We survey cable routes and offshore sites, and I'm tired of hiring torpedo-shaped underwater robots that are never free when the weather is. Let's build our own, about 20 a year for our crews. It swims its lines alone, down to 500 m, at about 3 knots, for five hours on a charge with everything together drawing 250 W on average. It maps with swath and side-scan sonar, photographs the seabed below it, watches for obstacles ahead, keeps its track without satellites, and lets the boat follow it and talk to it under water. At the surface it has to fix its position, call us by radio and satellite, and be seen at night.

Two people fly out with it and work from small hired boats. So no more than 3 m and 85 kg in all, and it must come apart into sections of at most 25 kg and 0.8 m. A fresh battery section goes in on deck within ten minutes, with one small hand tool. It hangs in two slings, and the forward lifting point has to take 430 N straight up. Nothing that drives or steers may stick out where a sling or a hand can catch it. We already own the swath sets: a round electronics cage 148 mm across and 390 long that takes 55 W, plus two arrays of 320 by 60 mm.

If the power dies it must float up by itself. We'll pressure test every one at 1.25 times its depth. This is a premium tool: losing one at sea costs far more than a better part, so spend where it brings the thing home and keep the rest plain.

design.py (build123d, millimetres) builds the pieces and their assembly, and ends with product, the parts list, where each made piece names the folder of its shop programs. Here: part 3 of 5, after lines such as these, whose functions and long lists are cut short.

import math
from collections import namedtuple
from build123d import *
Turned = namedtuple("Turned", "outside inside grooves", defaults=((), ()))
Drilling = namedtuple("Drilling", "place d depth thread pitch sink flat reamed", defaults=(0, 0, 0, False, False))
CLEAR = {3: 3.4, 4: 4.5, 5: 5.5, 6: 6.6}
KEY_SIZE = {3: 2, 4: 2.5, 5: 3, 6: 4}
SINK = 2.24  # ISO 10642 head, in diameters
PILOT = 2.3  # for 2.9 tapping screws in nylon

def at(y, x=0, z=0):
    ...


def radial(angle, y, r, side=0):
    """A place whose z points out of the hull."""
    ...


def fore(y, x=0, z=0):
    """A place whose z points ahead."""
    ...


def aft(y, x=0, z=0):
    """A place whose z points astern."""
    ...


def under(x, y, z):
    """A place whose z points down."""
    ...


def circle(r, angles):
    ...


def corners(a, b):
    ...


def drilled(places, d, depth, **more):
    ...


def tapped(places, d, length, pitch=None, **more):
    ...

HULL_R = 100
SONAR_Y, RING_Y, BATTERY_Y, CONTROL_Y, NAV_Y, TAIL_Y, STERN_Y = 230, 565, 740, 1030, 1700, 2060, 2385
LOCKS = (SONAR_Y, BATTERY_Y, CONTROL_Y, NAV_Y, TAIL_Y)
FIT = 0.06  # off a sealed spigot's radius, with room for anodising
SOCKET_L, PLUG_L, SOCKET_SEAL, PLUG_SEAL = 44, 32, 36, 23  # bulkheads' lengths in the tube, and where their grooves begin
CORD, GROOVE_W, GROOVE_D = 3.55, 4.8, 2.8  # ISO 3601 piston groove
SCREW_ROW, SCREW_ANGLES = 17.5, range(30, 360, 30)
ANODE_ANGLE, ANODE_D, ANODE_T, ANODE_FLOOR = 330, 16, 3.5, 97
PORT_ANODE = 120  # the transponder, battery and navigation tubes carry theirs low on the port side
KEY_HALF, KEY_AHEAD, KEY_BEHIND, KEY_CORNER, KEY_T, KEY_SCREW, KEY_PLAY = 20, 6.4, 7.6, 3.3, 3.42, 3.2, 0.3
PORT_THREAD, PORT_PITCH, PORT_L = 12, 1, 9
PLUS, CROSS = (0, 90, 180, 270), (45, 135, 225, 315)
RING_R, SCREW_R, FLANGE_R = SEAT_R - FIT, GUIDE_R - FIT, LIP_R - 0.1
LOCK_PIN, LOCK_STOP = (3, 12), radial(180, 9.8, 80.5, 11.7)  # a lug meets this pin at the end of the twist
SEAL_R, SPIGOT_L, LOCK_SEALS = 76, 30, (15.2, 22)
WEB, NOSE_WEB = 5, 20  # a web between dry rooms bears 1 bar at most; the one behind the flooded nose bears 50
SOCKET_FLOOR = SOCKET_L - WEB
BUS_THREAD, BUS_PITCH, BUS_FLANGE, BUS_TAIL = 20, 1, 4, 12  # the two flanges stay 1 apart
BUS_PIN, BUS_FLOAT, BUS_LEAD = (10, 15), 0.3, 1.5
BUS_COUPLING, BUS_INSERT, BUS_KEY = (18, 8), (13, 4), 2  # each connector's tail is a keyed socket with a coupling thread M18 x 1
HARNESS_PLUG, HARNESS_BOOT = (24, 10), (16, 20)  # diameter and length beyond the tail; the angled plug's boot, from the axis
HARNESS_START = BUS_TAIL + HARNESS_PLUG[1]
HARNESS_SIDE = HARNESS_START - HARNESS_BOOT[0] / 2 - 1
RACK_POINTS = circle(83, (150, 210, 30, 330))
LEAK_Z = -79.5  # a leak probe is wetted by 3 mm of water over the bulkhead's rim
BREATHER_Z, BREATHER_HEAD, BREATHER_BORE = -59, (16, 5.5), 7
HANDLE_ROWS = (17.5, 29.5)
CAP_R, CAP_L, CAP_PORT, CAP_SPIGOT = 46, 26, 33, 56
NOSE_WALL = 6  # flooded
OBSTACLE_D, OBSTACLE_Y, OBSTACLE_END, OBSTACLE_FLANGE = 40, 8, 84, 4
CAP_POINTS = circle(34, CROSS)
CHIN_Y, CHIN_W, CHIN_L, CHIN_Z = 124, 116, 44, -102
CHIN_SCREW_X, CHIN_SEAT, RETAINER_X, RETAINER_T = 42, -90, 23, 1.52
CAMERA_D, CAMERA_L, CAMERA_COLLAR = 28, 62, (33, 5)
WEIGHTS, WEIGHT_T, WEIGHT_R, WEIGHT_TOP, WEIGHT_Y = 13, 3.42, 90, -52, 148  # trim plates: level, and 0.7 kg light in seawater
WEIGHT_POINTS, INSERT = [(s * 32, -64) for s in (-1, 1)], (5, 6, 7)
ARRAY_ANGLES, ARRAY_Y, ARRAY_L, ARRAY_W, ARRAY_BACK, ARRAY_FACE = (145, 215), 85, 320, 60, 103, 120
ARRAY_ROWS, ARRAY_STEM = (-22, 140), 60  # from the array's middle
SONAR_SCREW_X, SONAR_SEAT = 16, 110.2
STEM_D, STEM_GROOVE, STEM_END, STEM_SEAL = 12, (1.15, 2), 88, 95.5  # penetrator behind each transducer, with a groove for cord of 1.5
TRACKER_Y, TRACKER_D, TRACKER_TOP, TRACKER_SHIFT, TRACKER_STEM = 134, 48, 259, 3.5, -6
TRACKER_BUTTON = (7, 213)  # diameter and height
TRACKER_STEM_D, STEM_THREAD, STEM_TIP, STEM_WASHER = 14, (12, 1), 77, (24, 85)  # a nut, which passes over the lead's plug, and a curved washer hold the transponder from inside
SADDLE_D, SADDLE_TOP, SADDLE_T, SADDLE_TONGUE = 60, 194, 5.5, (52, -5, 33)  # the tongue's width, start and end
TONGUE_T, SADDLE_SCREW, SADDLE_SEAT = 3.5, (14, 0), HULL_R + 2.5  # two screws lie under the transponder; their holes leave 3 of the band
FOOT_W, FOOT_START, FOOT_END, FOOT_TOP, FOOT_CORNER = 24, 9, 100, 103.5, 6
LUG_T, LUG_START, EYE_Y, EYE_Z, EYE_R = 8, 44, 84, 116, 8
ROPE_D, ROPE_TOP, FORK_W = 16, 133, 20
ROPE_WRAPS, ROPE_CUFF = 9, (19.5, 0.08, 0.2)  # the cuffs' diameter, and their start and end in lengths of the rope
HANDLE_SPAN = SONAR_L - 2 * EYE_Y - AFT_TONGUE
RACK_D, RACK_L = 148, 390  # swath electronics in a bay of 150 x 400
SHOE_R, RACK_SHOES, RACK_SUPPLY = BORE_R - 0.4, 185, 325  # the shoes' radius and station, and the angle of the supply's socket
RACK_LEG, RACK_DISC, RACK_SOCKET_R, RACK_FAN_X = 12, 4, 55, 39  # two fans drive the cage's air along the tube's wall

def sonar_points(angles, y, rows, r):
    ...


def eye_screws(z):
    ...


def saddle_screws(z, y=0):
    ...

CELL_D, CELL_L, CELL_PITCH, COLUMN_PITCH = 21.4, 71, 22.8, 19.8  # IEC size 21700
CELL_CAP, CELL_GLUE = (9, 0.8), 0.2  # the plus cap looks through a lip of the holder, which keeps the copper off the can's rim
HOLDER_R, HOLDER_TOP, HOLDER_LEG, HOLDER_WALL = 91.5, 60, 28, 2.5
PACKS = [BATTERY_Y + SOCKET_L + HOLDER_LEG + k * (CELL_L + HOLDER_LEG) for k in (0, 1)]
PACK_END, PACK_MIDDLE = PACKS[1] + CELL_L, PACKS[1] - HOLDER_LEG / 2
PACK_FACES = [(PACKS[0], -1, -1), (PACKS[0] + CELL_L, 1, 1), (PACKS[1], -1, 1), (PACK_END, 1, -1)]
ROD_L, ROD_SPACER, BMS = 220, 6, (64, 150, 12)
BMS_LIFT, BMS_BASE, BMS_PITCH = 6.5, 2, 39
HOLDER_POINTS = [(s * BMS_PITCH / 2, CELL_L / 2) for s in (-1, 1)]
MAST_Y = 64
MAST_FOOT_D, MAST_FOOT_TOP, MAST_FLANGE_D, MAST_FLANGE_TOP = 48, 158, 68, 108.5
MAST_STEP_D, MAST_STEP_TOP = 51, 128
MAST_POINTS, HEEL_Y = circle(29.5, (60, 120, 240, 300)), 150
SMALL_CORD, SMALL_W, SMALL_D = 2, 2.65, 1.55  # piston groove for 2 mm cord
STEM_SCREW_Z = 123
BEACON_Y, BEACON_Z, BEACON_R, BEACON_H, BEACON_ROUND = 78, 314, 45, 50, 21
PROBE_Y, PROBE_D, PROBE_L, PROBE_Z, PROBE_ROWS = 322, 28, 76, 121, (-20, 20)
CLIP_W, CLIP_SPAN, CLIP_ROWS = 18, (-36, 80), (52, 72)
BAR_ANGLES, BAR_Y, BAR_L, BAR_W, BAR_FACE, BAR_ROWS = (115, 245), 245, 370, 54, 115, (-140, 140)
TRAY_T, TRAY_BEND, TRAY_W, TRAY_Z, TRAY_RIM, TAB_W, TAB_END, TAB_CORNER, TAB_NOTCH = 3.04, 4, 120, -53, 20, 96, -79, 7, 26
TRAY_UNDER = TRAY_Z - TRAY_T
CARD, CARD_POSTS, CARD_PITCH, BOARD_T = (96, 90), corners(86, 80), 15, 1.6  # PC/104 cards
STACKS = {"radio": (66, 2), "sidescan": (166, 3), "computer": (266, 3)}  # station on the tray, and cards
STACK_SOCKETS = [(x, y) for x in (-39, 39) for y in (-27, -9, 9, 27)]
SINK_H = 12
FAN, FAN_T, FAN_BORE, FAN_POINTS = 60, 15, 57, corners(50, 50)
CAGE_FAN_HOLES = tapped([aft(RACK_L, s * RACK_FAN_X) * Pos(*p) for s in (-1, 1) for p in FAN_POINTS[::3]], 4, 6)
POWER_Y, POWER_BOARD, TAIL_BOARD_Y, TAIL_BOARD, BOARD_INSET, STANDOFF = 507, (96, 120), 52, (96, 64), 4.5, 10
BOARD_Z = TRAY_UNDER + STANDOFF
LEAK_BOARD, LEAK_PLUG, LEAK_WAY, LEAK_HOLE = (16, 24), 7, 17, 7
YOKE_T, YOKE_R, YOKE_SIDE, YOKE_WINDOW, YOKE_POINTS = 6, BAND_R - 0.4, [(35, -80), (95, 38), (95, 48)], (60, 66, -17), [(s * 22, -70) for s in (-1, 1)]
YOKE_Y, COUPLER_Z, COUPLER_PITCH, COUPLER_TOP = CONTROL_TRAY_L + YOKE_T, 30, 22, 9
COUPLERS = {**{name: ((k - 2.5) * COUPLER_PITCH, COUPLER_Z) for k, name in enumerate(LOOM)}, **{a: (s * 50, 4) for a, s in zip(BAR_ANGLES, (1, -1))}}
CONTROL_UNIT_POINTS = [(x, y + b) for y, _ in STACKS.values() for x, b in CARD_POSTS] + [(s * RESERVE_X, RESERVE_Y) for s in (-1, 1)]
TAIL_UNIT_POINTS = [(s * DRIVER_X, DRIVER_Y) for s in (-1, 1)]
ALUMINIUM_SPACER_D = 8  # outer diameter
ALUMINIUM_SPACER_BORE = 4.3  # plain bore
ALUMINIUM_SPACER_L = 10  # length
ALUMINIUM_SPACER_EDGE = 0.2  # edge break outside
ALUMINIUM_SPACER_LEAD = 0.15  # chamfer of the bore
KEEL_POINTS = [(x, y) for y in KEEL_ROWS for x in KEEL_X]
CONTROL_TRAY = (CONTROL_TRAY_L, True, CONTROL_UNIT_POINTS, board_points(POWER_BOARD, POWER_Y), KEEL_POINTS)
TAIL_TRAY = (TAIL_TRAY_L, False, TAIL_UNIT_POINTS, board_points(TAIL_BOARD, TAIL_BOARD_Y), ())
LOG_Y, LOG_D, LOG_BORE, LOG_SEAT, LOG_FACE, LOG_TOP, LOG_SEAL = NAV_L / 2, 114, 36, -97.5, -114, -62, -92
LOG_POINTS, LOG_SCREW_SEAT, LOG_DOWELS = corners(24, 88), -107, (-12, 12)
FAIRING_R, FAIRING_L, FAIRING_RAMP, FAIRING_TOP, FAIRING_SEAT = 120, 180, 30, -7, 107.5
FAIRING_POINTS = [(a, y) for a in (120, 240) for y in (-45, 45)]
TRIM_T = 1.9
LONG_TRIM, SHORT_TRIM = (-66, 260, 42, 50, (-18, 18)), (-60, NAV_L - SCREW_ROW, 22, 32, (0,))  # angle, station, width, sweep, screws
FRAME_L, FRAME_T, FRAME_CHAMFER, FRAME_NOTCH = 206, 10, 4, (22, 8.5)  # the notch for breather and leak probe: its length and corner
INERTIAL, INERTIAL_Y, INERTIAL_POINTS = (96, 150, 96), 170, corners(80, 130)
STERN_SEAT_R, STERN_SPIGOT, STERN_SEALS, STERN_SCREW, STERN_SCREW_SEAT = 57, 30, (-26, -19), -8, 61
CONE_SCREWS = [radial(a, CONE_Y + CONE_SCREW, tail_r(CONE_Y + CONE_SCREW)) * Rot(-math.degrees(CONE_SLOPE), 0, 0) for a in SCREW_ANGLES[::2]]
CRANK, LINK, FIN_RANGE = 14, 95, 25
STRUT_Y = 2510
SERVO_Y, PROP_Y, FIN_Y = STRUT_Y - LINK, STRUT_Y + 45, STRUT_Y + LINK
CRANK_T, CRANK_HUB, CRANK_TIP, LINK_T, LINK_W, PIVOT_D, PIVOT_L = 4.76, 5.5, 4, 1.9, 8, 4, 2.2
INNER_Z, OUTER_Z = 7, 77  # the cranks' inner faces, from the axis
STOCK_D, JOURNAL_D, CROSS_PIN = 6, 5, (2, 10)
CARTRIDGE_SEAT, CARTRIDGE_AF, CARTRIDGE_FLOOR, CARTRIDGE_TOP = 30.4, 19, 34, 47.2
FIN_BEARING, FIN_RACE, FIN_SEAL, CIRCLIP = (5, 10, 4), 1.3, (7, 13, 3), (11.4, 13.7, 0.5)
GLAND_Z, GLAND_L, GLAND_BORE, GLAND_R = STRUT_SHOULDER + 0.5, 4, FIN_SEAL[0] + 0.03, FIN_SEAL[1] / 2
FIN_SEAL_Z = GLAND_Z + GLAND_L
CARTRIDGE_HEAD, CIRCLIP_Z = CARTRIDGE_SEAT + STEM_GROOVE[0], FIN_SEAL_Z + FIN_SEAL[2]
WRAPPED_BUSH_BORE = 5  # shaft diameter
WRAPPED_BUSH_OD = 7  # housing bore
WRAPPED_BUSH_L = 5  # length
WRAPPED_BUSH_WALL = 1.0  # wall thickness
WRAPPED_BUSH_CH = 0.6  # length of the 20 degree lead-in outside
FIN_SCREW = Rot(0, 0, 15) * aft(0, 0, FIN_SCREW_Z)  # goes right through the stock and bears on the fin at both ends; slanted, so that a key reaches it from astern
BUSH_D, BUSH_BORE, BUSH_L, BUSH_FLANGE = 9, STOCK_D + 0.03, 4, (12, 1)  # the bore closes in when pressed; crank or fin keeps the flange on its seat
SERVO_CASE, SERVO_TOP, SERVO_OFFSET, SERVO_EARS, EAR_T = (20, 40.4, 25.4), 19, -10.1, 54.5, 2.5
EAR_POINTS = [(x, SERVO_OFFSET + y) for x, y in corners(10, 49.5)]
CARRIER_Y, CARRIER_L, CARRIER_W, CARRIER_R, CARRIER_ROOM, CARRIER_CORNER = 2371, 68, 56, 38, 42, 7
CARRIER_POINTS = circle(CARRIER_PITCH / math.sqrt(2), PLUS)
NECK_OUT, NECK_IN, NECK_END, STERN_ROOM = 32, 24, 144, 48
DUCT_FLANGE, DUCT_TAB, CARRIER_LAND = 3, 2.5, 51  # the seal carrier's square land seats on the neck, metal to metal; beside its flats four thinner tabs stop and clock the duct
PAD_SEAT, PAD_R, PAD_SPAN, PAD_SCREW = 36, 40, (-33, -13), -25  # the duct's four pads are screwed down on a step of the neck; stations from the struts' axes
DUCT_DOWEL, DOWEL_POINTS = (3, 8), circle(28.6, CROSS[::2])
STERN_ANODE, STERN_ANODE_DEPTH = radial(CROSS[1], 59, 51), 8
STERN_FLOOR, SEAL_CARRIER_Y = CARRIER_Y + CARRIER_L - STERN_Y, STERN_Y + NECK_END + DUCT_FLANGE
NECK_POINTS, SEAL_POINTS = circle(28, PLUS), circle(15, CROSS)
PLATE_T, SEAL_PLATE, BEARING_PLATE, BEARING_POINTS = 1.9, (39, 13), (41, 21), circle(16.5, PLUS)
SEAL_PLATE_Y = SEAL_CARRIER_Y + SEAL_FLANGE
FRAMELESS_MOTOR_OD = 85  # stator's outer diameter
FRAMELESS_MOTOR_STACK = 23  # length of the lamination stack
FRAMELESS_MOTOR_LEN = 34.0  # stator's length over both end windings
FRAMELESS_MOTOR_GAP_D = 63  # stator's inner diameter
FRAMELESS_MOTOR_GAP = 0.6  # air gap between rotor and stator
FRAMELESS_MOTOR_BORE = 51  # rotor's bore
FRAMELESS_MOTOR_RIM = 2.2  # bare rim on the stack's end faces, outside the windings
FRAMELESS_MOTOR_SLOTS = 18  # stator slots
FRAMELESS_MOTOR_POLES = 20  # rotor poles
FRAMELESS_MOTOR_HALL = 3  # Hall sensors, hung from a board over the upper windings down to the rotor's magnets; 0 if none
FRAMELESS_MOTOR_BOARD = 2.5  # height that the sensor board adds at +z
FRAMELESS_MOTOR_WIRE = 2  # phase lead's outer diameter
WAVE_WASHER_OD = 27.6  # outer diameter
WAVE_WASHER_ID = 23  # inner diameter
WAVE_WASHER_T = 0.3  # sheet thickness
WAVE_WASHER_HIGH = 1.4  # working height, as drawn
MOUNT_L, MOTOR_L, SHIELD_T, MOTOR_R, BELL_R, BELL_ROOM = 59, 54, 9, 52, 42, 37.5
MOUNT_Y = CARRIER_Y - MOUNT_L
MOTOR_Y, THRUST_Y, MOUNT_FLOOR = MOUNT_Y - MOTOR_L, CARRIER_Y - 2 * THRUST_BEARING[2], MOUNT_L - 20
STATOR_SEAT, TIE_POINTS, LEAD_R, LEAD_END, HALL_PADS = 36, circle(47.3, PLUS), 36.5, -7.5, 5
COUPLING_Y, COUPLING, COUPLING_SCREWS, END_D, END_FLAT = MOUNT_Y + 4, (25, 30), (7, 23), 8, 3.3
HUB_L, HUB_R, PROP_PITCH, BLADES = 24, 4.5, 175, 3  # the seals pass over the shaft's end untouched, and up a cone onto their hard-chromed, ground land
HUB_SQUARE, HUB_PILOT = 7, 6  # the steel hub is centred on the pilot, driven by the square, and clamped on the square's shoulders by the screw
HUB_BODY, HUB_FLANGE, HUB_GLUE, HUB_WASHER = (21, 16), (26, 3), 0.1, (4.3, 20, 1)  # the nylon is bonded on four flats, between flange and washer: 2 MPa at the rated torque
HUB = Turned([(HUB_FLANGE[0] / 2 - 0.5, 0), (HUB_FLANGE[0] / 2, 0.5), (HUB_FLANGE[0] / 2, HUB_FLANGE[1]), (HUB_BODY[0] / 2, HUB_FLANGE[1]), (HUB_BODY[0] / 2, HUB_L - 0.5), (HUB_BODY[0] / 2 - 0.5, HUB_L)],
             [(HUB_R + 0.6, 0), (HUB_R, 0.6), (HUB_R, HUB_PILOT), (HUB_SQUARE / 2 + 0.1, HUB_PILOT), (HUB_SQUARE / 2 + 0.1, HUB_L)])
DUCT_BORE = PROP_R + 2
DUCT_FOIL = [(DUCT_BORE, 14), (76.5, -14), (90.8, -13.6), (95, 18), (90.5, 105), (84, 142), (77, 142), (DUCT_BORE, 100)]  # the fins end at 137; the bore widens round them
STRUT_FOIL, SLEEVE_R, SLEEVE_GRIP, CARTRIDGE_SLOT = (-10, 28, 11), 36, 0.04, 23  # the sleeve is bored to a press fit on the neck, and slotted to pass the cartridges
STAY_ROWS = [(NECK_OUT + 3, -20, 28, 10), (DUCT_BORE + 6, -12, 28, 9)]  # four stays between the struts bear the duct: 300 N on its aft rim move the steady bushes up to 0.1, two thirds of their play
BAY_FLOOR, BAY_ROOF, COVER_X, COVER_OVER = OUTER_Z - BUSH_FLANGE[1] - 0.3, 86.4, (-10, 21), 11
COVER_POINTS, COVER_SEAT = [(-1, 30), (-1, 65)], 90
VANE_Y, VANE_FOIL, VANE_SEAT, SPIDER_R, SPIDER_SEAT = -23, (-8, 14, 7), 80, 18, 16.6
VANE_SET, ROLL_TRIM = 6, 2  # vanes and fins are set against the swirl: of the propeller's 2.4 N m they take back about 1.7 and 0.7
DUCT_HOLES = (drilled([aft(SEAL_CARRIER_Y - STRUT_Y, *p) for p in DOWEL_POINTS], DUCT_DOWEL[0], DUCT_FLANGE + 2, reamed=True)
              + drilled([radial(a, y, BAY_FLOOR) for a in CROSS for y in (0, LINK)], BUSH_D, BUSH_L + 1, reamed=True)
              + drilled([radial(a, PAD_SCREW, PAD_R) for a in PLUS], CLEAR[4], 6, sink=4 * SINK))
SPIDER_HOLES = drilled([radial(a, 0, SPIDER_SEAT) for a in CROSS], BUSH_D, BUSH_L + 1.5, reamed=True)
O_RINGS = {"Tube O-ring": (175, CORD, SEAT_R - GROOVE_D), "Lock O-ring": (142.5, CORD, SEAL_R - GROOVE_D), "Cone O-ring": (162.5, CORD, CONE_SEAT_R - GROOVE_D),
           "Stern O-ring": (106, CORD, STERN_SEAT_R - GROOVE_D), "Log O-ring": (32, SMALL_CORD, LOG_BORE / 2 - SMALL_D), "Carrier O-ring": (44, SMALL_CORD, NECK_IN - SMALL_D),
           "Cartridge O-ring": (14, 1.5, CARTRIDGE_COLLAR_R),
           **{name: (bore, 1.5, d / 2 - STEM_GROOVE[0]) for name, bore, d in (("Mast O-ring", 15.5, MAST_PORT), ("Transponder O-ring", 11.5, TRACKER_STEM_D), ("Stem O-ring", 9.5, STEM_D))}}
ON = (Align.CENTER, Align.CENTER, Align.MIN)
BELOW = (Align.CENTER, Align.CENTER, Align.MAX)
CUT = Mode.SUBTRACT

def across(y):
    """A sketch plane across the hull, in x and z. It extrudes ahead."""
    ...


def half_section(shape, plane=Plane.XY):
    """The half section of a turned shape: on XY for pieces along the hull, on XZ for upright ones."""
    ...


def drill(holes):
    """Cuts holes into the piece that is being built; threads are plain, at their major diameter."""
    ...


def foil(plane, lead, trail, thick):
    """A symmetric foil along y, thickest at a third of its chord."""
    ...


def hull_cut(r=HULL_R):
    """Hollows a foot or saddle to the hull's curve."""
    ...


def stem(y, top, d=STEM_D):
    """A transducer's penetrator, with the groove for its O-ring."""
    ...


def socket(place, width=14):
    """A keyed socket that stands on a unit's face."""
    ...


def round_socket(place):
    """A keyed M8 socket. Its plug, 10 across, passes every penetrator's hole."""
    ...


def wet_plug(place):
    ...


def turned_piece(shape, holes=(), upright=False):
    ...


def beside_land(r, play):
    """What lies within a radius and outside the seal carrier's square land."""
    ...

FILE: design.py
def make_propeller_hub():
    with BuildPart() as hub:
        revolve(half_section(HUB), Axis.Y)
        with BuildSketch(across(HUB_L)):
            Circle(HUB_FLANGE[0] / 2)
            Rectangle(HUB_BODY[1], HUB_BODY[1], mode=CUT)
        extrude(amount=HUB_L - HUB_FLANGE[1], mode=CUT)
        Box(HUB_SQUARE, 2 * HUB_L, HUB_SQUARE, mode=CUT)
    return hub.part


def duct_ring():
    with BuildPart() as ring:
        with BuildSketch():
            with BuildLine():
                last = Line(DUCT_FOIL[-1], DUCT_FOIL[0])
                for point in DUCT_FOIL[1:]:
                    last = TangentArc(last @ 1, point, tangent=last % 1)
            make_face()
        revolve(axis=Axis.Y)
    return ring.part


def cover_outline(angles, play):
    with BuildSketch(*[Plane(radial(a, LINK / 2, BAY_ROOF, sum(COVER_X) / 2)) for a in angles]) as outline:
        RectangleRounded(COVER_X[1] - COVER_X[0] + 2 * play, LINK + 2 * (COVER_OVER + play), 6 + play)
    return outline.sketch


def duct_sleeve():
    (front, step), tabs, back = PAD_SPAN, STERN_Y + NECK_END - STRUT_Y, SEAL_PLATE_Y - STRUT_Y + 0.5
    pad, bore, free = PAD_SEAT - SLEEVE_GRIP, NECK_OUT - SLEEVE_GRIP, NECK_OUT + 0.3
    room = [(pad + 0.5, front), (pad, front + 1), (pad, step), (bore + 0.5, step), (bore, step + 1), (bore, tabs + DUCT_TAB), (free, tabs + DUCT_TAB), (free, back)]
    with BuildPart() as sleeve:
        revolve(half_section(Turned([(PAD_R - 2, front), (PAD_R, front + 2), (PAD_R, step + 4), (SLEEVE_R, back)]), Plane.XY.rotated((0, 20, 0))), Axis.Y)
        for a in PLUS:
            loft([foil(Plane(radial(a, 0, r)), *row) for r, *row in STAY_ROWS])
        revolve(half_section(Turned(room), Plane.XY.rotated((0, 20, 0))), Axis.Y, mode=CUT)
        with BuildSketch(*[Plane(radial(a, front, NECK_IN)) for a in CROSS]):
            SlotCenterToCenter(-2 * front, CARTRIDGE_SLOT, rotation=90)
        extrude(amount=PAD_R, mode=CUT)
        extrude(across(tabs + DUCT_TAB) * beside_land(NECK_OUT + 1, 0.3), DUCT_TAB)
    return sleeve.part


def make_duct():
    with BuildPart() as duct:
        for a in CROSS:
            extrude(foil(Plane(radial(a, 0, NECK_OUT + 1)), *STRUT_FOIL), BAY_FLOOR + 4 - NECK_OUT)
        with Locations(fore(CARTRIDGE_SLOT / 2 + 0.3)):
            Cylinder(CARTRIDGE_TOP + 1.5, 40, align=ON, mode=CUT)  # room for the seal cartridges
        add(duct_ring())
        add(duct_sleeve())
        extrude(cover_outline(CROSS, 0.25), 12, mode=CUT)
        with BuildSketch(*[Plane(radial(a, 0, BAY_FLOOR)) for a in CROSS]):  # bays for the cranks and the link
            with Locations((6.5, 0), (6.5, LINK)):
                RectangleRounded(26, 21, 5)
            with Locations((CRANK - 0.5, LINK / 2)):
                Rectangle(12, LINK)
        extrude(amount=12, mode=CUT)
        drill(DUCT_HOLES + drilled([radial(a, y, BAY_ROOF, x) for a in CROSS for x, y in COVER_POINTS], PILOT, 10.5))
        drill(drilled([radial(a, 0, BAY_FLOOR) for a in CROSS], FIN_SEAL[0] + 0.8, 32))
        with Locations([radial(a, LINK + VANE_Y, HULL_R) for a in PLUS]):
            CounterBoreHole(CLEAR[3] / 2, 3.5, HULL_R - VANE_SEAT, 30)
    return duct.part


def make_link_cover():
    with BuildPart() as cover:
        extrude(cover_outline([0], 0), 12)
        add(duct_ring(), mode=Mode.INTERSECT)
        with Locations([(x, y, HULL_R) for x, y in COVER_POINTS]):
            CounterBoreHole(CLEAR[3] / 2, 3.2, HULL_R - COVER_SEAT)
    return cover.part


def make_tail_spider():
    front = PROP_Y + HUB_L / 2 + 2 - FIN_Y
    with BuildPart() as spider:
        for a in PLUS:
            extrude(foil(Plane(radial(a, VANE_Y, 12) * Rot(0, 0, VANE_SET)), *VANE_FOIL), DUCT_BORE)
        Cylinder(DUCT_BORE - 0.15, 200, rotation=(90, 0, 45), mode=Mode.INTERSECT)
        cone = Turned([(SPIDER_R, front), (SPIDER_R, 8), (3, 46, 56)], [(9, front), (9, front + 5), (0, front + 5), (0, 47)])
        revolve(half_section(cone, Plane.XY.rotated((0, 20, 0))), Axis.Y)
        drill(drilled([radial(a, 0, SPIDER_R) for a in CROSS], BUSH_FLANGE[0] + 0.6, SPIDER_R - SPIDER_SEAT, flat=True) + drilled([radial(a, VANE_Y, DUCT_BORE) for a in PLUS], PILOT, 12.5))
        drill(SPIDER_HOLES)
    return spider.part


# ================================================================ bought parts
def make_ring(bore, outside, width):
    with BuildPart() as ring:
        Cylinder(outside / 2, width, align=ON)
        Hole(bore / 2)
    return ring.part


def make_pin(d, length):
    with BuildPart() as pin:
        Cylinder(d / 2, length, align=ON)
    return pin.part


def make_o_ring(name):
    """As it lies, stretched, in its groove."""
    _, cord, floor = O_RINGS[name]
    with BuildPart() as ring:
        Torus(floor + cord / 2, cord / 2)
    return ring.part


def make_cell():
    with BuildPart() as cell:
        Cylinder(CELL_D / 2, CELL_L - CELL_CAP[1], align=ON)
        Cylinder(CELL_CAP[0] / 2, CELL_L, align=ON)
    return cell.part


def make_bearing(bore, outside, width):
    """Inner and outer ring."""
    split = bore + 0.32 * (outside - bore)
    return make_ring(bore, split, width), make_ring(split + 0.1, outside, width)


def make_thrust_ball_bearing(bore, outside, height):
    """The shaft's washer with the balls, and the housing's washer."""
    return make_ring(bore, outside - 0.2, height - FIN_RACE), make_ring(bore + 0.2, outside, FIN_RACE)


def hexagon(af, z, height, mode=Mode.ADD):
    with BuildSketch(Plane.XY.offset(z)) as outline:
        RegularPolygon(af / 2, 6, major_radius=False)
    extrude(outline.sketch, height, mode=mode)


def make_screw(kind, d, length):
    """ISO 4762 cap, ISO 7380 button, ISO 10642 countersunk or ISO 4026 set screw."""
    r = d / 2
    head = {"cap": [(r, 0), (0.75 * d + 0.5, 0), (0.75 * d + 0.5, d)], "button": [(r, 0), (min(0.95 * d, 5.25), 0), (0.45 * d, 0.55 * d, d)],
            "countersunk": [(r, r - SINK * r), (SINK * r, 0)], "set": [(r, 0)]}[kind]
    key = {"cap": KEY_SIZE.get(d + 1), "set": r}.get(kind, KEY_SIZE[d])
    with BuildPart() as screw:
        revolve(half_section(Turned([(0.8 * r, -length), (r, 0.2 * r - length), *head]), Plane.XZ), Axis.Z)
        hexagon(key, head[-1][1], -0.44 * d, CUT)
    return screw.part


def make_tapping_screw(length):
    with BuildPart() as screw:
        revolve(half_section(Turned([(0.3, -length), (1.45, 2.3 - length), (1.45, 0), (2.75, 0), (2.75, 1.4), (1.8, 2.4)]), Plane.XZ), Axis.Z)
        with Locations(Pos(0, 0, 2.4), Pos(0, 0, 2.4) * Rot(0, 0, 90)):
            Box(3, 0.7, 1.3, align=BELOW, mode=CUT)
    return screw.part


def make_pivot_screw():
    with BuildPart() as screw:
        revolve(half_section(Turned([(1.5, -4), (1.5, 0), (PIVOT_D / 2 - 0.02, 0), (PIVOT_D / 2 - 0.02, PIVOT_L), (3, PIVOT_L), (3, PIVOT_L + 2)]), Plane.XZ), Axis.Z)
        hexagon(2, PIVOT_L + 2, -1.5, CUT)
    return screw.part


def make_nut(d, af, height, collar=0):
    with BuildPart() as nut:
        hexagon(af, 0, height)
        if collar:
            Cylinder(af / 2 - 0.3, height + collar, align=ON)
        Hole(d / 2)
    return nut.part


def make_insert():
    with BuildPart() as insert:
        Cylinder(INSERT[1] / 2, INSERT[2], align=BELOW)
        Hole(INSERT[0] / 2)
    return insert.part


def make_rod():
    with BuildPart() as rod:
        Cylinder(2.5, ROD_L, align=BELOW)
    return rod.part


def make_circlip():
    with BuildPart() as clip:
        add(make_ring(*CIRCLIP))
        with Locations((0, CIRCLIP[1] / 2, 0)):
            Box(2.5, 5, 4, mode=CUT)
    return clip.part


def make_aluminium_spacer_sleeve():
    with BuildPart() as sleeve:
        Cylinder(ALUMINIUM_SPACER_D / 2, ALUMINIUM_SPACER_L, align=(Align.CENTER, Align.CENTER, Align.MIN))
        chamfer(sleeve.edges().filter_by(GeomType.CIRCLE), ALUMINIUM_SPACER_EDGE)
        Cylinder(ALUMINIUM_SPACER_BORE / 2, ALUMINIUM_SPACER_L, align=(Align.CENTER, Align.CENTER, Align.MIN), mode=Mode.SUBTRACT)
        chamfer(sleeve.edges().filter_by(GeomType.CIRCLE).sort_by(SortBy.RADIUS)[:2], ALUMINIUM_SPACER_LEAD)
    return sleeve.part


def make_wrapped_bush_bush():
    lead = WRAPPED_BUSH_CH * math.tan(math.radians(20))
    with BuildPart() as bush:
        Cylinder(WRAPPED_BUSH_OD / 2, WRAPPED_BUSH_L, align=(Align.CENTER, Align.CENTER, Align.MIN))
        chamfer(bush.edges().filter_by(GeomType.CIRCLE), WRAPPED_BUSH_CH, lead, reference=bush.faces().filter_by(GeomType.CYLINDER)[0])
        Cylinder(WRAPPED_BUSH_BORE / 2, 3 * WRAPPED_BUSH_L, mode=Mode.SUBTRACT)
        chamfer(bush.edges().filter_by(GeomType.CIRCLE).filter_by(lambda e: abs(e.radius - WRAPPED_BUSH_BORE / 2) < 0.01), 0.2 * WRAPPED_BUSH_WALL)
        with Locations((0, -WRAPPED_BUSH_OD / 2, 0)):
            Box(0.1 + 0.008 * WRAPPED_BUSH_OD, WRAPPED_BUSH_OD, 3 * WRAPPED_BUSH_L, mode=Mode.SUBTRACT)  # the joint
    return bush.part


def wave_washer_helper(radius):
    turns = [math.radians(10 * i) for i in range(36)]
    wave = (WAVE_WASHER_HIGH - WAVE_WASHER_T) / 2
    return Edge.make_spline([(radius * math.cos(a), radius * math.sin(a), wave + wave * math.cos(3 * a)) for a in turns], periodic=True)


def make_wave_washer_washer():
    with BuildPart() as washer:
        sheet = Face.make_surface_from_curves(wave_washer_helper(WAVE_WASHER_ID / 2), wave_washer_helper(WAVE_WASHER_OD / 2))  # the waved underside
        extrude(sheet, amount=WAVE_WASHER_T, dir=(0, 0, 1))
    return washer.part


def make_grommet():
    ends = (-1.2, TRAY_T + 1.2)
    return turned_piece(Turned([(4.8, z) for z in ends], [(2, z) for z in ends], [(0, TRAY_T, LEAK_HOLE / 2, 4.8)]), upright=True)


def make_anode():
    with BuildPart() as anode:
        Cylinder(ANODE_D / 2, ANODE_T, align=ON)
        chamfer(anode.edges().sort_by(Axis.Z)[-1], 0.8)
        drill([Drilling(Pos(0, 0, ANODE_T), CLEAR[3], 5, sink=3 * SINK)])
    return anode.part


def make_breather():  # in one with its membrane and face seal
    with BuildPart() as breather:
        hexagon(BREATHER_HEAD[0], 0, BREATHER_HEAD[1])
        Cylinder(PORT_THREAD / 2, WEB, align=BELOW)
        Cylinder(BREATHER_BORE / 2, WEB, align=BELOW, mode=CUT)
        with Locations((0, 0, BREATHER_HEAD[1] / 2)):
            Box(5, 2 * BREATHER_HEAD[0], 1.5, mode=CUT)
    return breather.part


def keyed_insert(play):
    with BuildSketch() as insert:
        Circle(BUS_INSERT[0] / 2 + play)
        with Locations((BUS_INSERT[0] / 2, 0)):
            Rectangle(BUS_KEY + 2 * play, BUS_KEY + 2 * play)
    return insert.sketch


def make_bus_connector(web, male):  # in one with its contacts and face seal
    """One half of the coaxial connector on a lock's axis; its sprung ring contacts bear the twist and let the pin float."""
    with BuildPart() as half:
        hexagon(27, 0, BUS_FLANGE)
        Cylinder(BUS_THREAD / 2, web, align=BELOW)
        Cylinder(BUS_COUPLING[0] / 2, web + BUS_TAIL, align=BELOW)
        extrude(Plane.XY.offset(-web - BUS_TAIL) * keyed_insert(0.1), BUS_INSERT[1], mode=CUT)
        with Locations((0, 0, BUS_FLANGE)):
            if male:
                Cylinder(BUS_PIN[0] / 2, BUS_PIN[1], align=ON)
                chamfer(half.edges().sort_by(Axis.Z)[-1], BUS_LEAD)
            else:
                CounterSinkHole(BUS_PIN[0] / 2 + BUS_FLOAT, BUS_PIN[0] / 2 + BUS_LEAD, BUS_PIN[1], 90)
    return half.part


def make_harness_plug(angled):  # in one with its coupling nut
    with BuildPart() as plug:
        Cylinder(HARNESS_PLUG[0] / 2, HARNESS_PLUG[1], align=ON)
        Cylinder(HARNESS_PLUG[0] / 2, BUS_COUPLING[1], align=BELOW)
        Cylinder(BUS_COUPLING[0] / 2, BUS_COUPLING[1], align=BELOW, mode=CUT)
        chamfer(plug.edges().group_by(Axis.Z)[0], 0.5)
        extrude(keyed_insert(0), -BUS_INSERT[1])
        if angled:
            with Locations(Pos(HARNESS_BOOT[1], 0, HARNESS_SIDE - BUS_TAIL) * Rot(0, -90, 0)):
                Cylinder(HARNESS_BOOT[0] / 2, HARNESS_BOOT[1] - BUS_COUPLING[0] / 2 - 0.5, align=ON)
    return plug.part


def make_port(d, height, key=0):  # a hull fitting M12 x 1, in one with the face seal under its head
    with BuildPart() as port:
        Cylinder(d / 2, height, align=ON)
        fillet(port.edges().sort_by(Axis.Z)[-1], 1.2)
        Cylinder(PORT_THREAD / 2, PORT_L, align=BELOW)
        if key:
            hexagon(key, height, -2, CUT)
    return port.part


def make_coupler():
    with BuildPart() as coupler:
        hexagon(15, 0, COUPLER_TOP - 6)
        Cylinder(PORT_THREAD / 2, PORT_L, align=BELOW)
        round_socket(Pos(0, 0, COUPLER_TOP - 6))
        round_socket(under(0, 0, -PORT_L))
    return coupler.part


def make_obstacle_sonar():
    with BuildPart() as sonar:
        with Locations(aft(OBSTACLE_Y)):
            Cylinder(OBSTACLE_D / 2, OBSTACLE_END - OBSTACLE_Y, align=ON)
        with Locations(aft(CAP_L + NOSE_WALL)):
            Cylinder(40, OBSTACLE_FLANGE, align=ON)
        drill(drilled([fore(CAP_L + NOSE_WALL, *p) for p in CAP_POINTS], CLEAR[4], 5))
        wet_plug(aft(OBSTACLE_END))
    return sonar.part


def make_camera():
    with BuildPart() as camera:
        Cylinder(CAMERA_D / 2, CAMERA_L, align=ON)
        Cylinder(CAMERA_COLLAR[0] / 2, CAMERA_COLLAR[1], align=ON)
        Cylinder(11, 4, align=ON, mode=CUT)
        wet_plug(Pos(0, 0, CAMERA_L))
    return camera.part


def make_swath_array():
    end = ARRAY_L / 2
    with BuildPart() as array:
        with BuildSketch(Plane.YZ):
            Polygon((-end, ARRAY_BACK), (end, ARRAY_BACK), (end - 4, ARRAY_FACE), (6 - end, ARRAY_FACE), (-end, ARRAY_FACE - 8), align=None)
        extrude(amount=ARRAY_W / 2, both=True)
        fillet(array.edges().filter_by(Axis.Y).group_by(Axis.Z)[-1], 2)
        stem(ARRAY_STEM, ARRAY_BACK)
        with Locations(sonar_points([0], 0, ARRAY_ROWS, ARRAY_FACE)):
            CounterBoreHole(CLEAR[3] / 2, 3.2, ARRAY_FACE - SONAR_SEAT)
    return array.part


def make_side_scan_bar():
    end = BAR_L / 2
    with BuildPart() as bar:
        with BuildSketch(Plane.YZ):
            Polygon((-end, 90), (end, 90), (end, HULL_R + 2), (end - 30, BAR_FACE), (30 - end, BAR_FACE), (-end, HULL_R + 2), align=None)
        extrude(amount=BAR_W / 2, both=True)
        chamfer(bar.edges().filter_by(Axis.Y).group_by(Axis.Z)[-1], 6)
        hull_cut()
        stem(0, HULL_R + 1)
        with Locations(sonar_points([0], 0, BAR_ROWS, BAR_FACE)):
            CounterBoreHole(CLEAR[3] / 2, 3.2, BAR_FACE - SONAR_SEAT)
    return bar.part


def make_transponder():
    r = TRACKER_D / 2
    body = Turned([(r, HULL_R + SADDLE_T), (r, 224), (r - 1.5, 226), (r - 1.5, TRACKER_TOP - 2), (r - 3.5, TRACKER_TOP, 2)])
    with BuildPart() as transponder:
        revolve(half_section(body, Plane.XZ), Axis.Z)
        stem(TRACKER_STEM - TRACKER_SHIFT, HULL_R + SADDLE_T, TRACKER_STEM_D)
        with Locations((0, TRACKER_STEM - TRACKER_SHIFT, STEM_TIP)):
            Cylinder(STEM_THREAD[0] / 2, STEM_END - STEM_TIP, align=ON)
        drill([Drilling(fore(-r, 0, TRACKER_BUTTON[1]), TRACKER_BUTTON[0], 2, flat=True)])
    return transponder.part


def make_probe():
    with BuildPart() as probe:
        Cylinder(PROBE_D / 2, PROBE_L, rotation=(90, 0, 0))
        fillet(probe.edges().filter_by(GeomType.CIRCLE), 8)
        drill(tapped([under(0, y, -PROBE_D / 2) for y in PROBE_ROWS], 3, 7))
    return probe.part


def make_swath_electronics():
    """A card cage on four legs, steadied in the tube by three shoes; the bus runs through its middle."""
    with BuildPart() as rack:
        with BuildSketch(across(RACK_LEG + RACK_DISC)):
            Circle(RACK_D / 2)
            with Locations(RACK_POINTS):
                Circle(6)
            for angle in (60, 120):
                Rectangle(2 * math.hypot(*RACK_POINTS[0]), 12, rotation=angle)
        extrude(amount=RACK_DISC)
        with BuildSketch(across(RACK_SHOES + RACK_DISC)):
            Circle(RACK_D / 2)
            with PolarLocations(SHOE_R - 15, 3, 90):
                SlotOverall(30, 12)
        extrude(amount=RACK_DISC)
        with Locations(fore(RACK_L)):
            Cylinder(RACK_D / 2, RACK_DISC, align=ON)
        with Locations([aft(0, s * RACK_FAN_X) for s in (-1, 1)]):
            Cylinder(FAN_BORE / 2, RACK_L, align=ON, mode=CUT)
        with Locations([aft(0, *p) for p in RACK_POINTS]):
            Cylinder(5, RACK_LEG, align=ON)
            Hole(CLEAR[5] / 2, 30)
        for z, width in ((-50, 96), (-22, 130), (22, 130), (46, 100)):
            with Locations((0, (RACK_L + RACK_LEG) / 2, z)):
                Box(width, RACK_L - RACK_LEG - RACK_DISC, 2)
                with GridLocations(50, 85, 2, 4):
                    Box(30, 45, 9, align=ON)
        with Locations(aft(0)):
            Cylinder(8, RACK_L, align=ON, mode=CUT)
            Cylinder(HARNESS_PLUG[0] / 2 + 1, HARNESS_START, align=ON, mode=CUT)
        drill(CAGE_FAN_HOLES)
        for point in circle(RACK_SOCKET_R, (0, RACK_SUPPLY, *ARRAY_ANGLES)):
            round_socket(aft(RACK_L, *point))
    return rack.part


def stack_top(cards):
    return 6 + (cards - 1) * CARD_PITCH + BOARD_T

def make_card_stack(cards, cooled=False):
    """PC/104 cards on four posts, with sockets on the top card."""
    top = stack_top(cards)
    with BuildPart() as stack:
        with Locations(CARD_POSTS):
            Cylinder(3.2, top, align=ON)
        with Locations([(0, 0, 6 + k * CARD_PITCH) for k in range(cards)]):
            Box(*CARD, BOARD_T, align=ON)
            with GridLocations(30, 32, 2, 2):
                Box(20, 22, BOARD_T + 3, align=ON)
        with Locations((0, 38, 6)):
            Box(70, 6, top - 6, align=ON)
        for x, y in STACK_SOCKETS:
            socket(Pos(x, y, top) * Rot(0, 0, 90))
        if cooled:
            with Locations((0, 0, top)):
                Box(FAN, FAN, SINK_H, align=ON)
            with Locations((0, 0, top + 4)):
                with GridLocations(6, 0, 7, 1):
                    Box(4, FAN, SINK_H, align=ON, mode=CUT)
            drill(tapped([Pos(x, y, top + SINK_H) for x, y in FAN_POINTS], 4, 7))
        drill(tapped([under(x, y, 0) for x, y in CARD_POSTS], 3, 7))
    return stack.part


def make_fan_frame():
    with BuildPart() as frame:
        with BuildSketch():
            RectangleRounded(FAN, FAN, 4)
            Circle(FAN_BORE / 2, mode=CUT)
            with Locations(FAN_POINTS):
                Circle(2.15, mode=CUT)
        extrude(amount=FAN_T)
        Cylinder(14.5, 2.4, align=ON)
        with PolarLocations(21.5, 3):
            Box(15.5, 3, 2.4, align=ON)
    return frame.part


def make_fan_rotor():
    with BuildPart() as rotor:
        with Locations((0, 0, 2.4)):
            Cylinder(14.5, FAN_T - 3, align=ON)
        with Locations((0, 0, 8.5)):
            with PolarLocations(20, 7):
                Box(13.5, 13, 1, rotation=(40, 0, 0))
    return rotor.part


def make_unit(size, feet, d, sockets):
    """A cased unit with tapped feet, and sockets on its lid."""
    with BuildPart() as unit:
        with BuildSketch():
            RectangleRounded(*size[:2], 4)
        extrude(amount=size[2])
        for place in sockets:
            socket(place)
        drill(tapped([under(x, y, 0) for x, y in feet], d, 2.5 * d))
    return unit.part


def make_battery_protection():
    with BuildPart() as unit:
        Box(*BMS[:2], BMS_BASE, align=ON)
        Box(BMS[0], 80, BMS[2], align=ON)
        with GridLocations(0, BMS[1] - 14, 1, 2):
            Box(BMS[0], 14, BMS[2], align=ON)  # terminal blocks
        with Locations((0, 0, BMS[2])):
            Box(12, 34, 8, align=ON)  # fuse
        with Locations(corners(BMS_PITCH, CELL_L + HOLDER_LEG)):
            Hole(1.6)
    return unit.part


def make_frameless_motor_stack():
    with BuildPart() as stack:
        with Locations((0, 0, FRAMELESS_MOTOR_STACK / 2)):
            Cylinder(FRAMELESS_MOTOR_OD / 2, FRAMELESS_MOTOR_STACK)
            Cylinder(FRAMELESS_MOTOR_GAP_D / 2, FRAMELESS_MOTOR_STACK, mode=Mode.SUBTRACT)
        with Locations((0, 0, FRAMELESS_MOTOR_STACK / 2)):
            with PolarLocations(FRAMELESS_MOTOR_GAP_D / 2, FRAMELESS_MOTOR_SLOTS):
                Box(2.4, 1.2, FRAMELESS_MOTOR_STACK, mode=Mode.SUBTRACT)  # slot mouths between the teeth
    return stack.part


def make_frameless_motor_windings():
    tall = (FRAMELESS_MOTOR_LEN - FRAMELESS_MOTOR_STACK) / 2
    outer, inner = FRAMELESS_MOTOR_OD / 2 - FRAMELESS_MOTOR_RIM, FRAMELESS_MOTOR_GAP_D / 2 + 1.3
    with BuildPart() as windings:
        for z in (-tall / 2, FRAMELESS_MOTOR_STACK + tall / 2):
            with Locations((0, 0, z)):
                Cylinder(outer, tall)
                Cylinder(inner, tall, mode=Mode.SUBTRACT)
        ends = windings.edges().filter_by(GeomType.CIRCLE).group_by(Axis.Z)
        chamfer(ends[0] + ends[-1], tall * 0.3)
        for z in (-tall, FRAMELESS_MOTOR_STACK + tall):
            with Locations((0, 0, z)):
                with PolarLocations((outer + inner) / 2, FRAMELESS_MOTOR_SLOTS):
                    Box(outer - inner + 2, 0.5 + FRAMELESS_MOTOR_OD / 150, tall * 1.5, mode=Mode.SUBTRACT)  # between the coils
    return windings.part


def make_frameless_motor_rotor():
    outer = FRAMELESS_MOTOR_GAP_D / 2 - FRAMELESS_MOTOR_GAP
    with BuildPart() as rotor:
        with Locations((0, 0, FRAMELESS_MOTOR_STACK / 2)):
            Cylinder(outer, FRAMELESS_MOTOR_STACK + 4)  # the magnets stand 2 mm out at each end
            Cylinder(FRAMELESS_MOTOR_BORE / 2, FRAMELESS_MOTOR_STACK + 4, mode=Mode.SUBTRACT)
            with PolarLocations(outer, FRAMELESS_MOTOR_POLES):
                Box((outer - FRAMELESS_MOTOR_BORE / 2) * 1.1, 0.5, FRAMELESS_MOTOR_STACK + 4, mode=Mode.SUBTRACT)  # between the magnets
    return rotor.part


def make_frameless_motor_leads():
    top = (FRAMELESS_MOTOR_LEN + FRAMELESS_MOTOR_STACK) / 2
    mid = (FRAMELESS_MOTOR_OD / 2 - FRAMELESS_MOTOR_RIM + FRAMELESS_MOTOR_GAP_D / 2 + 1.3) / 2
    with BuildPart() as leads:
        for k in (-1, 0, 1):  # three phases; the first 15 mm of about 300
            with Locations(Location((0, 0, 0), (0, 0, 180 + (k + 0.5) * 360 / FRAMELESS_MOTOR_SLOTS)) * Location((mid, 0, top + 7.5))):
                Cylinder(FRAMELESS_MOTOR_WIRE / 2, 15)
        if FRAMELESS_MOTOR_HALL:
            with BuildPart(mode=Mode.ADD):
                with Locations((0, 0, top + 0.6)):
                    Cylinder(mid + 2, 1.2)
                    Cylinder(FRAMELESS_MOTOR_GAP_D / 2 + 0.4, 1.2, mode=Mode.SUBTRACT)
                    Box(FRAMELESS_MOTOR_OD, FRAMELESS_MOTOR_OD, 9, align=(Align.MAX, Align.CENTER, Align.CENTER), mode=Mode.SUBTRACT)
                for k in (-1, 0, 1):  # the sensors reach down beside the magnets' ends, 120 electrical degrees apart
                    with Locations(Location((0, 0, 0), (0, 0, k * 240 / FRAMELESS_MOTOR_POLES)) * Location((FRAMELESS_MOTOR_GAP_D / 2 + 0.65, 0, FRAMELESS_MOTOR_STACK + 0.2))):
                        Box(1, 2.8, top + 0.8 - FRAMELESS_MOTOR_STACK, align=(Align.CENTER, Align.CENTER, Align.MIN))
                for k in (-2, -1, 0, 1, 2):
                    with Locations((mid, k * 1.4, top + FRAMELESS_MOTOR_BOARD / 2)):
                        Box(1.2, 1.2, FRAMELESS_MOTOR_BOARD)  # pads of the five thin sensor leads
    return leads.part


def make_coupling():
    r = COUPLING[0] / 2
    bellows = Turned([(r, 0), (r, COUPLING[1])], [(END_D / 2, 0), (END_D / 2, COUPLING[1])], [(y, y + 1, 9, r) for y in (11.5, 13.5, 15.5, 17.5)])
    return turned_piece(bellows, drilled([radial(0, y, r) for y in COUPLING_SCREWS], 5, 10, flat=True))


def make_servo_case():
    with BuildPart() as case:
        with BuildSketch(Plane.XY.offset(SERVO_TOP)):
            with Locations((0, SERVO_OFFSET)):
                RectangleRounded(*SERVO_CASE[:2], 2)
        extrude(amount=SERVO_CASE[2])
        with Locations((0, SERVO_OFFSET, CARRIER_W / 2)):
            Box(18, SERVO_EARS, EAR_T, align=ON)
        with Locations((0, 0, SERVO_TOP)):
            Cylinder(6.5, 1.6, align=BELOW)
        drill(drilled([Pos(x, y, CARRIER_W / 2 + EAR_T) for x, y in EAR_POINTS], 3.2, 3))
    return case.part


def make_servo_output():
    with BuildPart() as arm:
        with BuildSketch():
            with Locations((CRANK / 2, 0)):
                SlotCenterToCenter(CRANK, 7)
        extrude(amount=CRANK_T)
        Cylinder(5, 8, align=ON)
        Cylinder(2.95, SERVO_TOP - 1.6 - INNER_Z, align=ON)  # 25-tooth spline
        with Locations((CRANK, 0)):
            Hole(1.5)
    return arm.part


def make_rope_handle():  # sleeved rope with a swaged fork at each end; stiff
    half = HANDLE_SPAN / 2
    eyes = [Pos(0, s * half, EYE_Z) * Rot(0, 90, 0) for s in (-1, 1)]
    with BuildPart() as handle:
        with BuildLine() as path:
            ThreePointArc((0, -half, EYE_Z), (0, 0, ROPE_TOP), (0, half, EYE_Z))
        with BuildSketch(Plane(path.line @ 0, z_dir=path.line % 0)):
            Circle(ROPE_D / 2)
        sweep()
        cuff, start, end = ROPE_CUFF
        for span in ((start, end), (1 - end, 1 - start)):
            with BuildSketch(Plane(path.line @ span[0], z_dir=path.line % span[0])):
                Circle(cuff / 2)
            sweep(path=path.edge().trim(*span))
        with Locations([path.edge().location_at(end + (1 - 2 * end) * k / (ROPE_WRAPS + 1)) for k in range(1, ROPE_WRAPS + 1)]):
            Cylinder(ROPE_D / 2 + 0.6, 3)
        with Locations(eyes):
            Cylinder(10, FORK_W)
            Box(40, 2 * EYE_R + 2, LUG_T + 0.4, mode=CUT)
        with Locations([(0, s * (half + EYE_R), EYE_Z) for s in (-1, 1)]):
            Box(LUG_T + 0.4, 2 * EYE_R, 40, mode=CUT)
        with Locations(eyes):
            Hole(3)
            Cylinder(3.1, FORK_W, align=ON, mode=CUT)
    return handle.part


def make_doppler_log():
    r = LOG_BORE / 2
    body = Turned([(LOG_D / 2 - 6, LOG_FACE), (LOG_D / 2, LOG_FACE + 6), (LOG_D / 2, LOG_SEAT), (r - FIT, LOG_SEAT), (r - FIT, LOG_TOP - 2), (r - 1, LOG_TOP)], (), [(LOG_SEAL - SMALL_W / 2, LOG_SEAL + SMALL_W / 2, r - SMALL_D, r)])
    with BuildPart() as log:
        revolve(half_section(body, Plane.XZ), Axis.Z)
        with Locations([Rot(0, 0, a) * Pos(26, 0, LOG_FACE) * Rot(0, -20, 0) for a in CROSS]):
            Cylinder(16, 8, align=ON)  # four beams, 20 degrees out
        with Locations([under(x, y, LOG_FACE) for x, y in LOG_POINTS]):
            CounterBoreHole(CLEAR[5] / 2, 4.8, LOG_SCREW_SEAT - LOG_FACE, LOG_SEAT - LOG_FACE)
        drill(drilled([Pos(0, y, LOG_TOP) for y in LOG_DOWELS], 5, 8, flat=True))
        drill([Drilling(aft(r, 0, LOG_TOP - 14), 8, 4, flat=True)])  # socket
    return log.part


# ================================================================ where the copies lie
def every(table):
    return [place for places in table.values() for place in places] if isinstance(table, dict) else list(table)


def on(base, places):
    return [base * place for place in places]


DRY = dict(zip(("sonar", "battery", "control", "navigation", "tail"), LOCKS))  # each sealed module's front
ENDS = dict(zip(DRY, LOCKS[1:]))  # and its aft end
FINS = dict(zip(CROSS, ("upper port", "lower port", "lower starboard", "upper starboard")))
CHIN, ARRAYS, TRACKER = at(CHIN_Y), at(SONAR_Y + ARRAY_Y), at(RING_Y + TRACKER_Y)
FEET = [at(SONAR_Y), at(RING_Y) * Rot(0, 0, 180)]
MAST, PROBE, BARS, LOG = at(CONTROL_Y + MAST_Y), at(CONTROL_Y + PROBE_Y), at(CONTROL_Y + BAR_Y), at(NAV_Y + LOG_Y)
BEACON = MAST * Pos(0, BEACON_Y, BEACON_Z)
RACKS = {name: at(y + SOCKET_L) for name, y in DRY.items()}
FAN_PLACE = RACKS["control"] * Pos(0, STACKS["computer"][0], TRAY_Z + stack_top(STACKS["computer"][1]) + SINK_H)
FANS = {"control": [FAN_PLACE], "sonar": [RACKS["sonar"] * aft(RACK_L, s * RACK_FAN_X) for s in (-1, 1)]}
KEEL_TOP = TRAY_UNDER - ALUMINIUM_SPACER_L
FRAME_TOP = LOG_TOP + FRAME_T
STATOR = at(MOTOR_Y) * fore(STATOR_SEAT)
STERN_PROBE = at(STERN_Y + STERN_FLOOR - 16, 0, -math.sqrt(STERN_ROOM**2 - (LEAK_BOARD[0] / 2)**2))  # where the five shaft seals drain


def port_place(y, port):
    return at(y) * radial(port[0], port[1], port[3])


def round_tail(y, z=0, side=0):
    return [at(y) * radial(a, 0, z, side) for a in CROSS]


def tube_seal(y, seal, way):
    return at(y) * aft(way * (seal + GROOVE_W / 2))


def strip_place(y, way, x, z):
    return at(y) * (aft if way > 0 else fore)(0, x, z)


BUS_PLATES = [(y, way, (k - side / 2) * COLUMN_PITCH, -CELL_PITCH / 4) for y, way, side in PACK_FACES for k in (-2, 0, 2)]
END_STRIPS = [(y, way, 3 * side * COLUMN_PITCH, 0) for y, way, side in PACK_FACES]
ANODE_ROWS = {**dict.fromkeys((SONAR_Y - SCREW_ROW, SONAR_Y + SCREW_ROW, CONTROL_Y + SCREW_ROW, NAV_Y - SCREW_ROW, TAIL_Y + SCREW_ROW), ANODE_ANGLE),
              **dict.fromkeys((BATTERY_Y - SCREW_ROW, BATTERY_Y + SCREW_ROW, NAV_Y + SCREW_ROW), PORT_ANODE)}
ANODES = {**{y: at(y) * radial(a, 0, ANODE_FLOOR) for y, a in ANODE_ROWS.items()}, STERN_Y: at(STERN_Y) * STERN_ANODE}
SCREW_ROWS = sorted(y + way * SCREW_ROW for y in (*LOCKS, RING_Y) for way in (-1, 1))
TAKEN = [(a, y) for y, a in ANODE_ROWS.items()] + [(SHORT_TRIM[0] % 360, NAV_Y + SHORT_TRIM[1])]
INNER_CRANKS, OUTER_CRANKS = round_tail(STRUT_Y, INNER_Z), round_tail(STRUT_Y, OUTER_Z) + round_tail(FIN_Y, OUTER_Z)
BOARD_SEATS = {name: on(RACKS[name], [Pos(x, y, BOARD_Z) for x, y in points]) for name, points in (("control", CONTROL_TRAY[3]), ("tail", TAIL_TRAY[3]))}

# Small parts that come in along their own z.
PLACES = {
    "Socket connector": {name: [at(y) * fore(SOCKET_FLOOR)] for name, y in DRY.items()},
    "Plug connector": {name: [at(y) * aft(SPIGOT_L)] for name, y in ENDS.items()},
    "Nose connector": [at(SONAR_Y) * aft(SPIGOT_L)],
    "Harness plug": {name: [RACKS[name] * aft(BUS_TAIL)] for name in ("sonar", "control", "tail")},
    "Angled harness plug": {**{name: [RACKS[name] * aft(BUS_TAIL)] for name in ("battery", "navigation")}, **{y: [at(y) * fore(SPIGOT_L - WEB - BUS_TAIL)] for y in ENDS.values()}},
    "Nose harness plug": [at(SONAR_Y) * fore(SPIGOT_L - NOSE_WEB - BUS_TAIL)],
    "Breather": {name: [at(y) * fore(SOCKET_FLOOR, 0, BREATHER_Z)] for name, y in DRY.items()},
    "Leak probe": {**{name: [rack * aft(0, 0, LEAK_Z) * Rot(0, 0, 180)] for name, rack in RACKS.items()}, **{y: [at(y) * fore(-PLUG_L, 0, LEAK_Z)] for y in ENDS.values()},
                   STERN_Y: [STERN_PROBE * Rot(0, 0, 180)]},
    "Stop pin": {name: [at(y) * LOCK_STOP] for name, y in DRY.items()},
    "Hull screw": {y: [at(y) * radial(a, 0, HULL_R) for a in SCREW_ANGLES if (a, y) not in TAKEN] for y in SCREW_ROWS},
    "Anode": {y: [seat] for y, seat in ANODES.items()},
    "Anode screw": {y: [seat * Pos(0, 0, ANODE_T)] for y, seat in ANODES.items()},
    "Key screw": [at(y + KEY_SCREW, 0, FLANGE_R + KEY_T) for y in LOCKS],
    "Cap screw": [at(0) * aft(CAP_L + NOSE_WALL + OBSTACLE_FLANGE, *p) for p in CAP_POINTS],
    "Weight insert": [at(WEIGHT_Y) * aft(0, *p) for p in WEIGHT_POINTS],
    "Weight screw": [at(WEIGHT_Y) * aft(WEIGHTS * WEIGHT_T, *p) for p in WEIGHT_POINTS],
    "Housing screw": [CHIN * under(s * CHIN_SCREW_X, 0, CHIN_SEAT) for s in (-1, 1)],
    "Retainer screw": [CHIN * under(s * RETAINER_X, 0, CHIN_Z - RETAINER_T) for s in (-1, 1)],
    "Cage screw": [RACKS["sonar"] * aft(RACK_LEG + RACK_DISC, *p) for p in RACK_POINTS],
    "Array screw": {"sonar": on(ARRAYS, sonar_points(ARRAY_ANGLES, 0, ARRAY_ROWS, SONAR_SEAT)), "control": on(BARS, sonar_points(BAR_ANGLES, 0, BAR_ROWS, SONAR_SEAT))},
    "Stem O-ring": [*[ARRAYS * radial(a, ARRAY_STEM, STEM_SEAL) for a in ARRAY_ANGLES], *[BARS * radial(a, 0, STEM_SEAL) for a in BAR_ANGLES]],
    "Saddle screw": [PROBE * radial(0, y, HULL_R + SADDLE_T) for y in CLIP_ROWS],
    "Sleeve screw": on(TRACKER, saddle_screws(SADDLE_SEAT)),
    "Handle screw": [foot * Pos(0, y, FOOT_TOP) for foot in FEET for y in HANDLE_ROWS],
    "Eye screw": on(at(SONAR_Y), eye_screws(FOOT_TOP)),
    "Fork screw": [at(y, FORK_W / 2, EYE_Z) * Rot(0, 90, 0) for y in (SONAR_Y + EYE_Y, SONAR_Y + EYE_Y + HANDLE_SPAN)],
    "Battery rod": [RACKS["battery"] * aft(ROD_L - 9, *p) for p in RACK_POINTS],
    "Rod spacer": [at(PACK_END) * aft(0, *p) for p in RACK_POINTS],
    "Rod nut": [at(PACK_END) * aft(ROD_SPACER, *p) for p in RACK_POINTS],
    "Protection screw": [at(pack + y, x, HOLDER_TOP + BMS_LIFT + BMS_BASE) for pack in PACKS for x, y in HOLDER_POINTS],
    "Tray screw": {name: [RACKS[name] * aft(TRAY_T, *p) for p in RACK_POINTS[:2]] for name in ("control", "tail")},
    "Keel spacer": [RACKS["control"] * under(x, y, TRAY_UNDER) for x, y in KEEL_POINTS],
    "Keel screw": [RACKS["control"] * Pos(x, y, TRAY_Z) for x, y in KEEL_POINTS],
    "Grommet": {name: [RACKS[name] * Pos(0, LEAK_WAY, TRAY_UNDER)] for name in ("control", "tail")},
    "Unit screw": {name: [RACKS[name] * under(x, y, TRAY_UNDER) for x, y in points] for name, points in (("control", CONTROL_UNIT_POINTS), ("tail", TAIL_UNIT_POINTS))},
    "Standoff": {name: [seat * Pos(0, 0, -STANDOFF) for seat in seats] for name, seats in BOARD_SEATS.items()},
    "Board screw": {name: [seat * Pos(0, 0, BOARD_T) for seat in seats] for name, seats in BOARD_SEATS.items()},
    "Fan screw": {name: [fan * Pos(x, y, FAN_T) for fan in fans for x, y in FAN_POINTS[::3]] for name, fans in FANS.items()},
    "Yoke screw": [RACKS["control"] * aft(YOKE_Y, *p) for p in YOKE_POINTS],
    "Lead coupler": [RACKS["control"] * aft(YOKE_Y, *p) for name, p in COUPLERS.items() if name != "mast"],
    "Mast coupler": [RACKS["control"] * aft(YOKE_Y, *COUPLERS["mast"])],
    "Mast screw": [MAST * Pos(x, y, MAST_FLANGE_TOP) for x, y in MAST_POINTS],
    "Stem screw": [MAST * fore(-MAST_STEP_D / 2, 0, STEM_SCREW_Z)],
    "Probe screw": [PROBE * under(0, y, HULL_R + 0.3) for y in PROBE_ROWS],
    "Frame screw": [RACKS["navigation"] * aft(FRAME_T, *p) for p in RACK_POINTS[:2]],
    "Inertial screw": [at(NAV_Y + INERTIAL_Y) * under(x, y, LOG_TOP) for x, y in INERTIAL_POINTS],
    "Log dowel": [LOG * Pos(0, y, LOG_TOP - 8) for y in LOG_DOWELS],
    "Log screw": [LOG * under(x, y, LOG_SCREW_SEAT) for x, y in LOG_POINTS],
    "Fairing screw": [LOG * radial(a, y, FAIRING_SEAT) for a, y in FAIRING_POINTS],
    "Long strip screw": [at(NAV_Y) * radial(LONG_TRIM[0] + a, LONG_TRIM[1], HULL_R + TRIM_T) for a in LONG_TRIM[4]],
    "Short strip screw": [at(NAV_Y) * radial(*SHORT_TRIM[:2], HULL_R + TRIM_T)],
    "Stern screw": [at(STERN_Y) * radial(a, STERN_SCREW, STERN_SCREW_SEAT) for a in PLUS],
    "Cone screw": on(at(TAIL_Y), CONE_SCREWS),
    "Duct dowel": [at(SEAL_CARRIER_Y) * aft(-DUCT_DOWEL[1] - 0.2, *p) for p in DOWEL_POINTS],
    "Servo screw": [servo * Pos(x, y, CARRIER_W / 2 + EAR_T) for servo in round_tail(SERVO_Y) for x, y in EAR_POINTS],
    "Pivot screw": {"inner": [crank * Pos(CRANK, 0, CRANK_T) for crank in round_tail(SERVO_Y, INNER_Z) + INNER_CRANKS], "outer": [crank * Pos(CRANK, 0, CRANK_T) for crank in OUTER_CRANKS]},
    "Cross pin": {k: [crank * aft(-CROSS_PIN[1] / 2, 0, CRANK_T / 2)] for k, crank in enumerate(INNER_CRANKS + OUTER_CRANKS, 1)},
    "Seal gland": round_tail(STRUT_Y, GLAND_Z),
    "Strut shaft seal": round_tail(STRUT_Y, FIN_SEAL_Z),
    "Circlip": round_tail(STRUT_Y, CIRCLIP_Z),
    "Carrier screw": [at(MOUNT_Y) * fore(MOUNT_FLOOR, *p) for p in CARRIER_POINTS],
    "Plate screw": {"bearing": [at(CARRIER_Y) * aft(PLATE_T, *p) for p in BEARING_POINTS], "seal": [at(SEAL_PLATE_Y) * aft(PLATE_T, *p) for p in SEAL_POINTS]},
    "Coupling screw": [at(COUPLING_Y + y, 0, END_FLAT + 8) for y in COUPLING_SCREWS],
    "Motor screw": [at(MOTOR_Y) * fore(-SHIELD_T, *p) for p in TIE_POINTS],
    "Duct screw": [at(SEAL_PLATE_Y) * aft(0, *p) for p in NECK_POINTS],
    "Pad screw": [at(STRUT_Y) * radial(a, PAD_SCREW, PAD_R) for a in PLUS],
    "Propeller washer": [at(PROP_Y) * aft(HUB_L / 2)],
    "Propeller screw": [at(PROP_Y) * aft(HUB_L / 2 + 1)],
    "Steady bush": round_tail(STRUT_Y, BAY_FLOOR),
    "Bush": {"duct": round_tail(FIN_Y, BAY_FLOOR), "spider": round_tail(FIN_Y, SPIDER_SEAT)},
    "Spider screw": [at(FIN_Y) * radial(a, VANE_Y, VANE_SEAT) for a in PLUS],
    "Fin screw": [fin * FIN_SCREW * Pos(0, 0, 8.5) for fin in round_tail(FIN_Y)],
    "Cover screw": [strut * Pos(x, y, COVER_SEAT) for strut in round_tail(STRUT_Y) for x, y in COVER_POINTS],
}
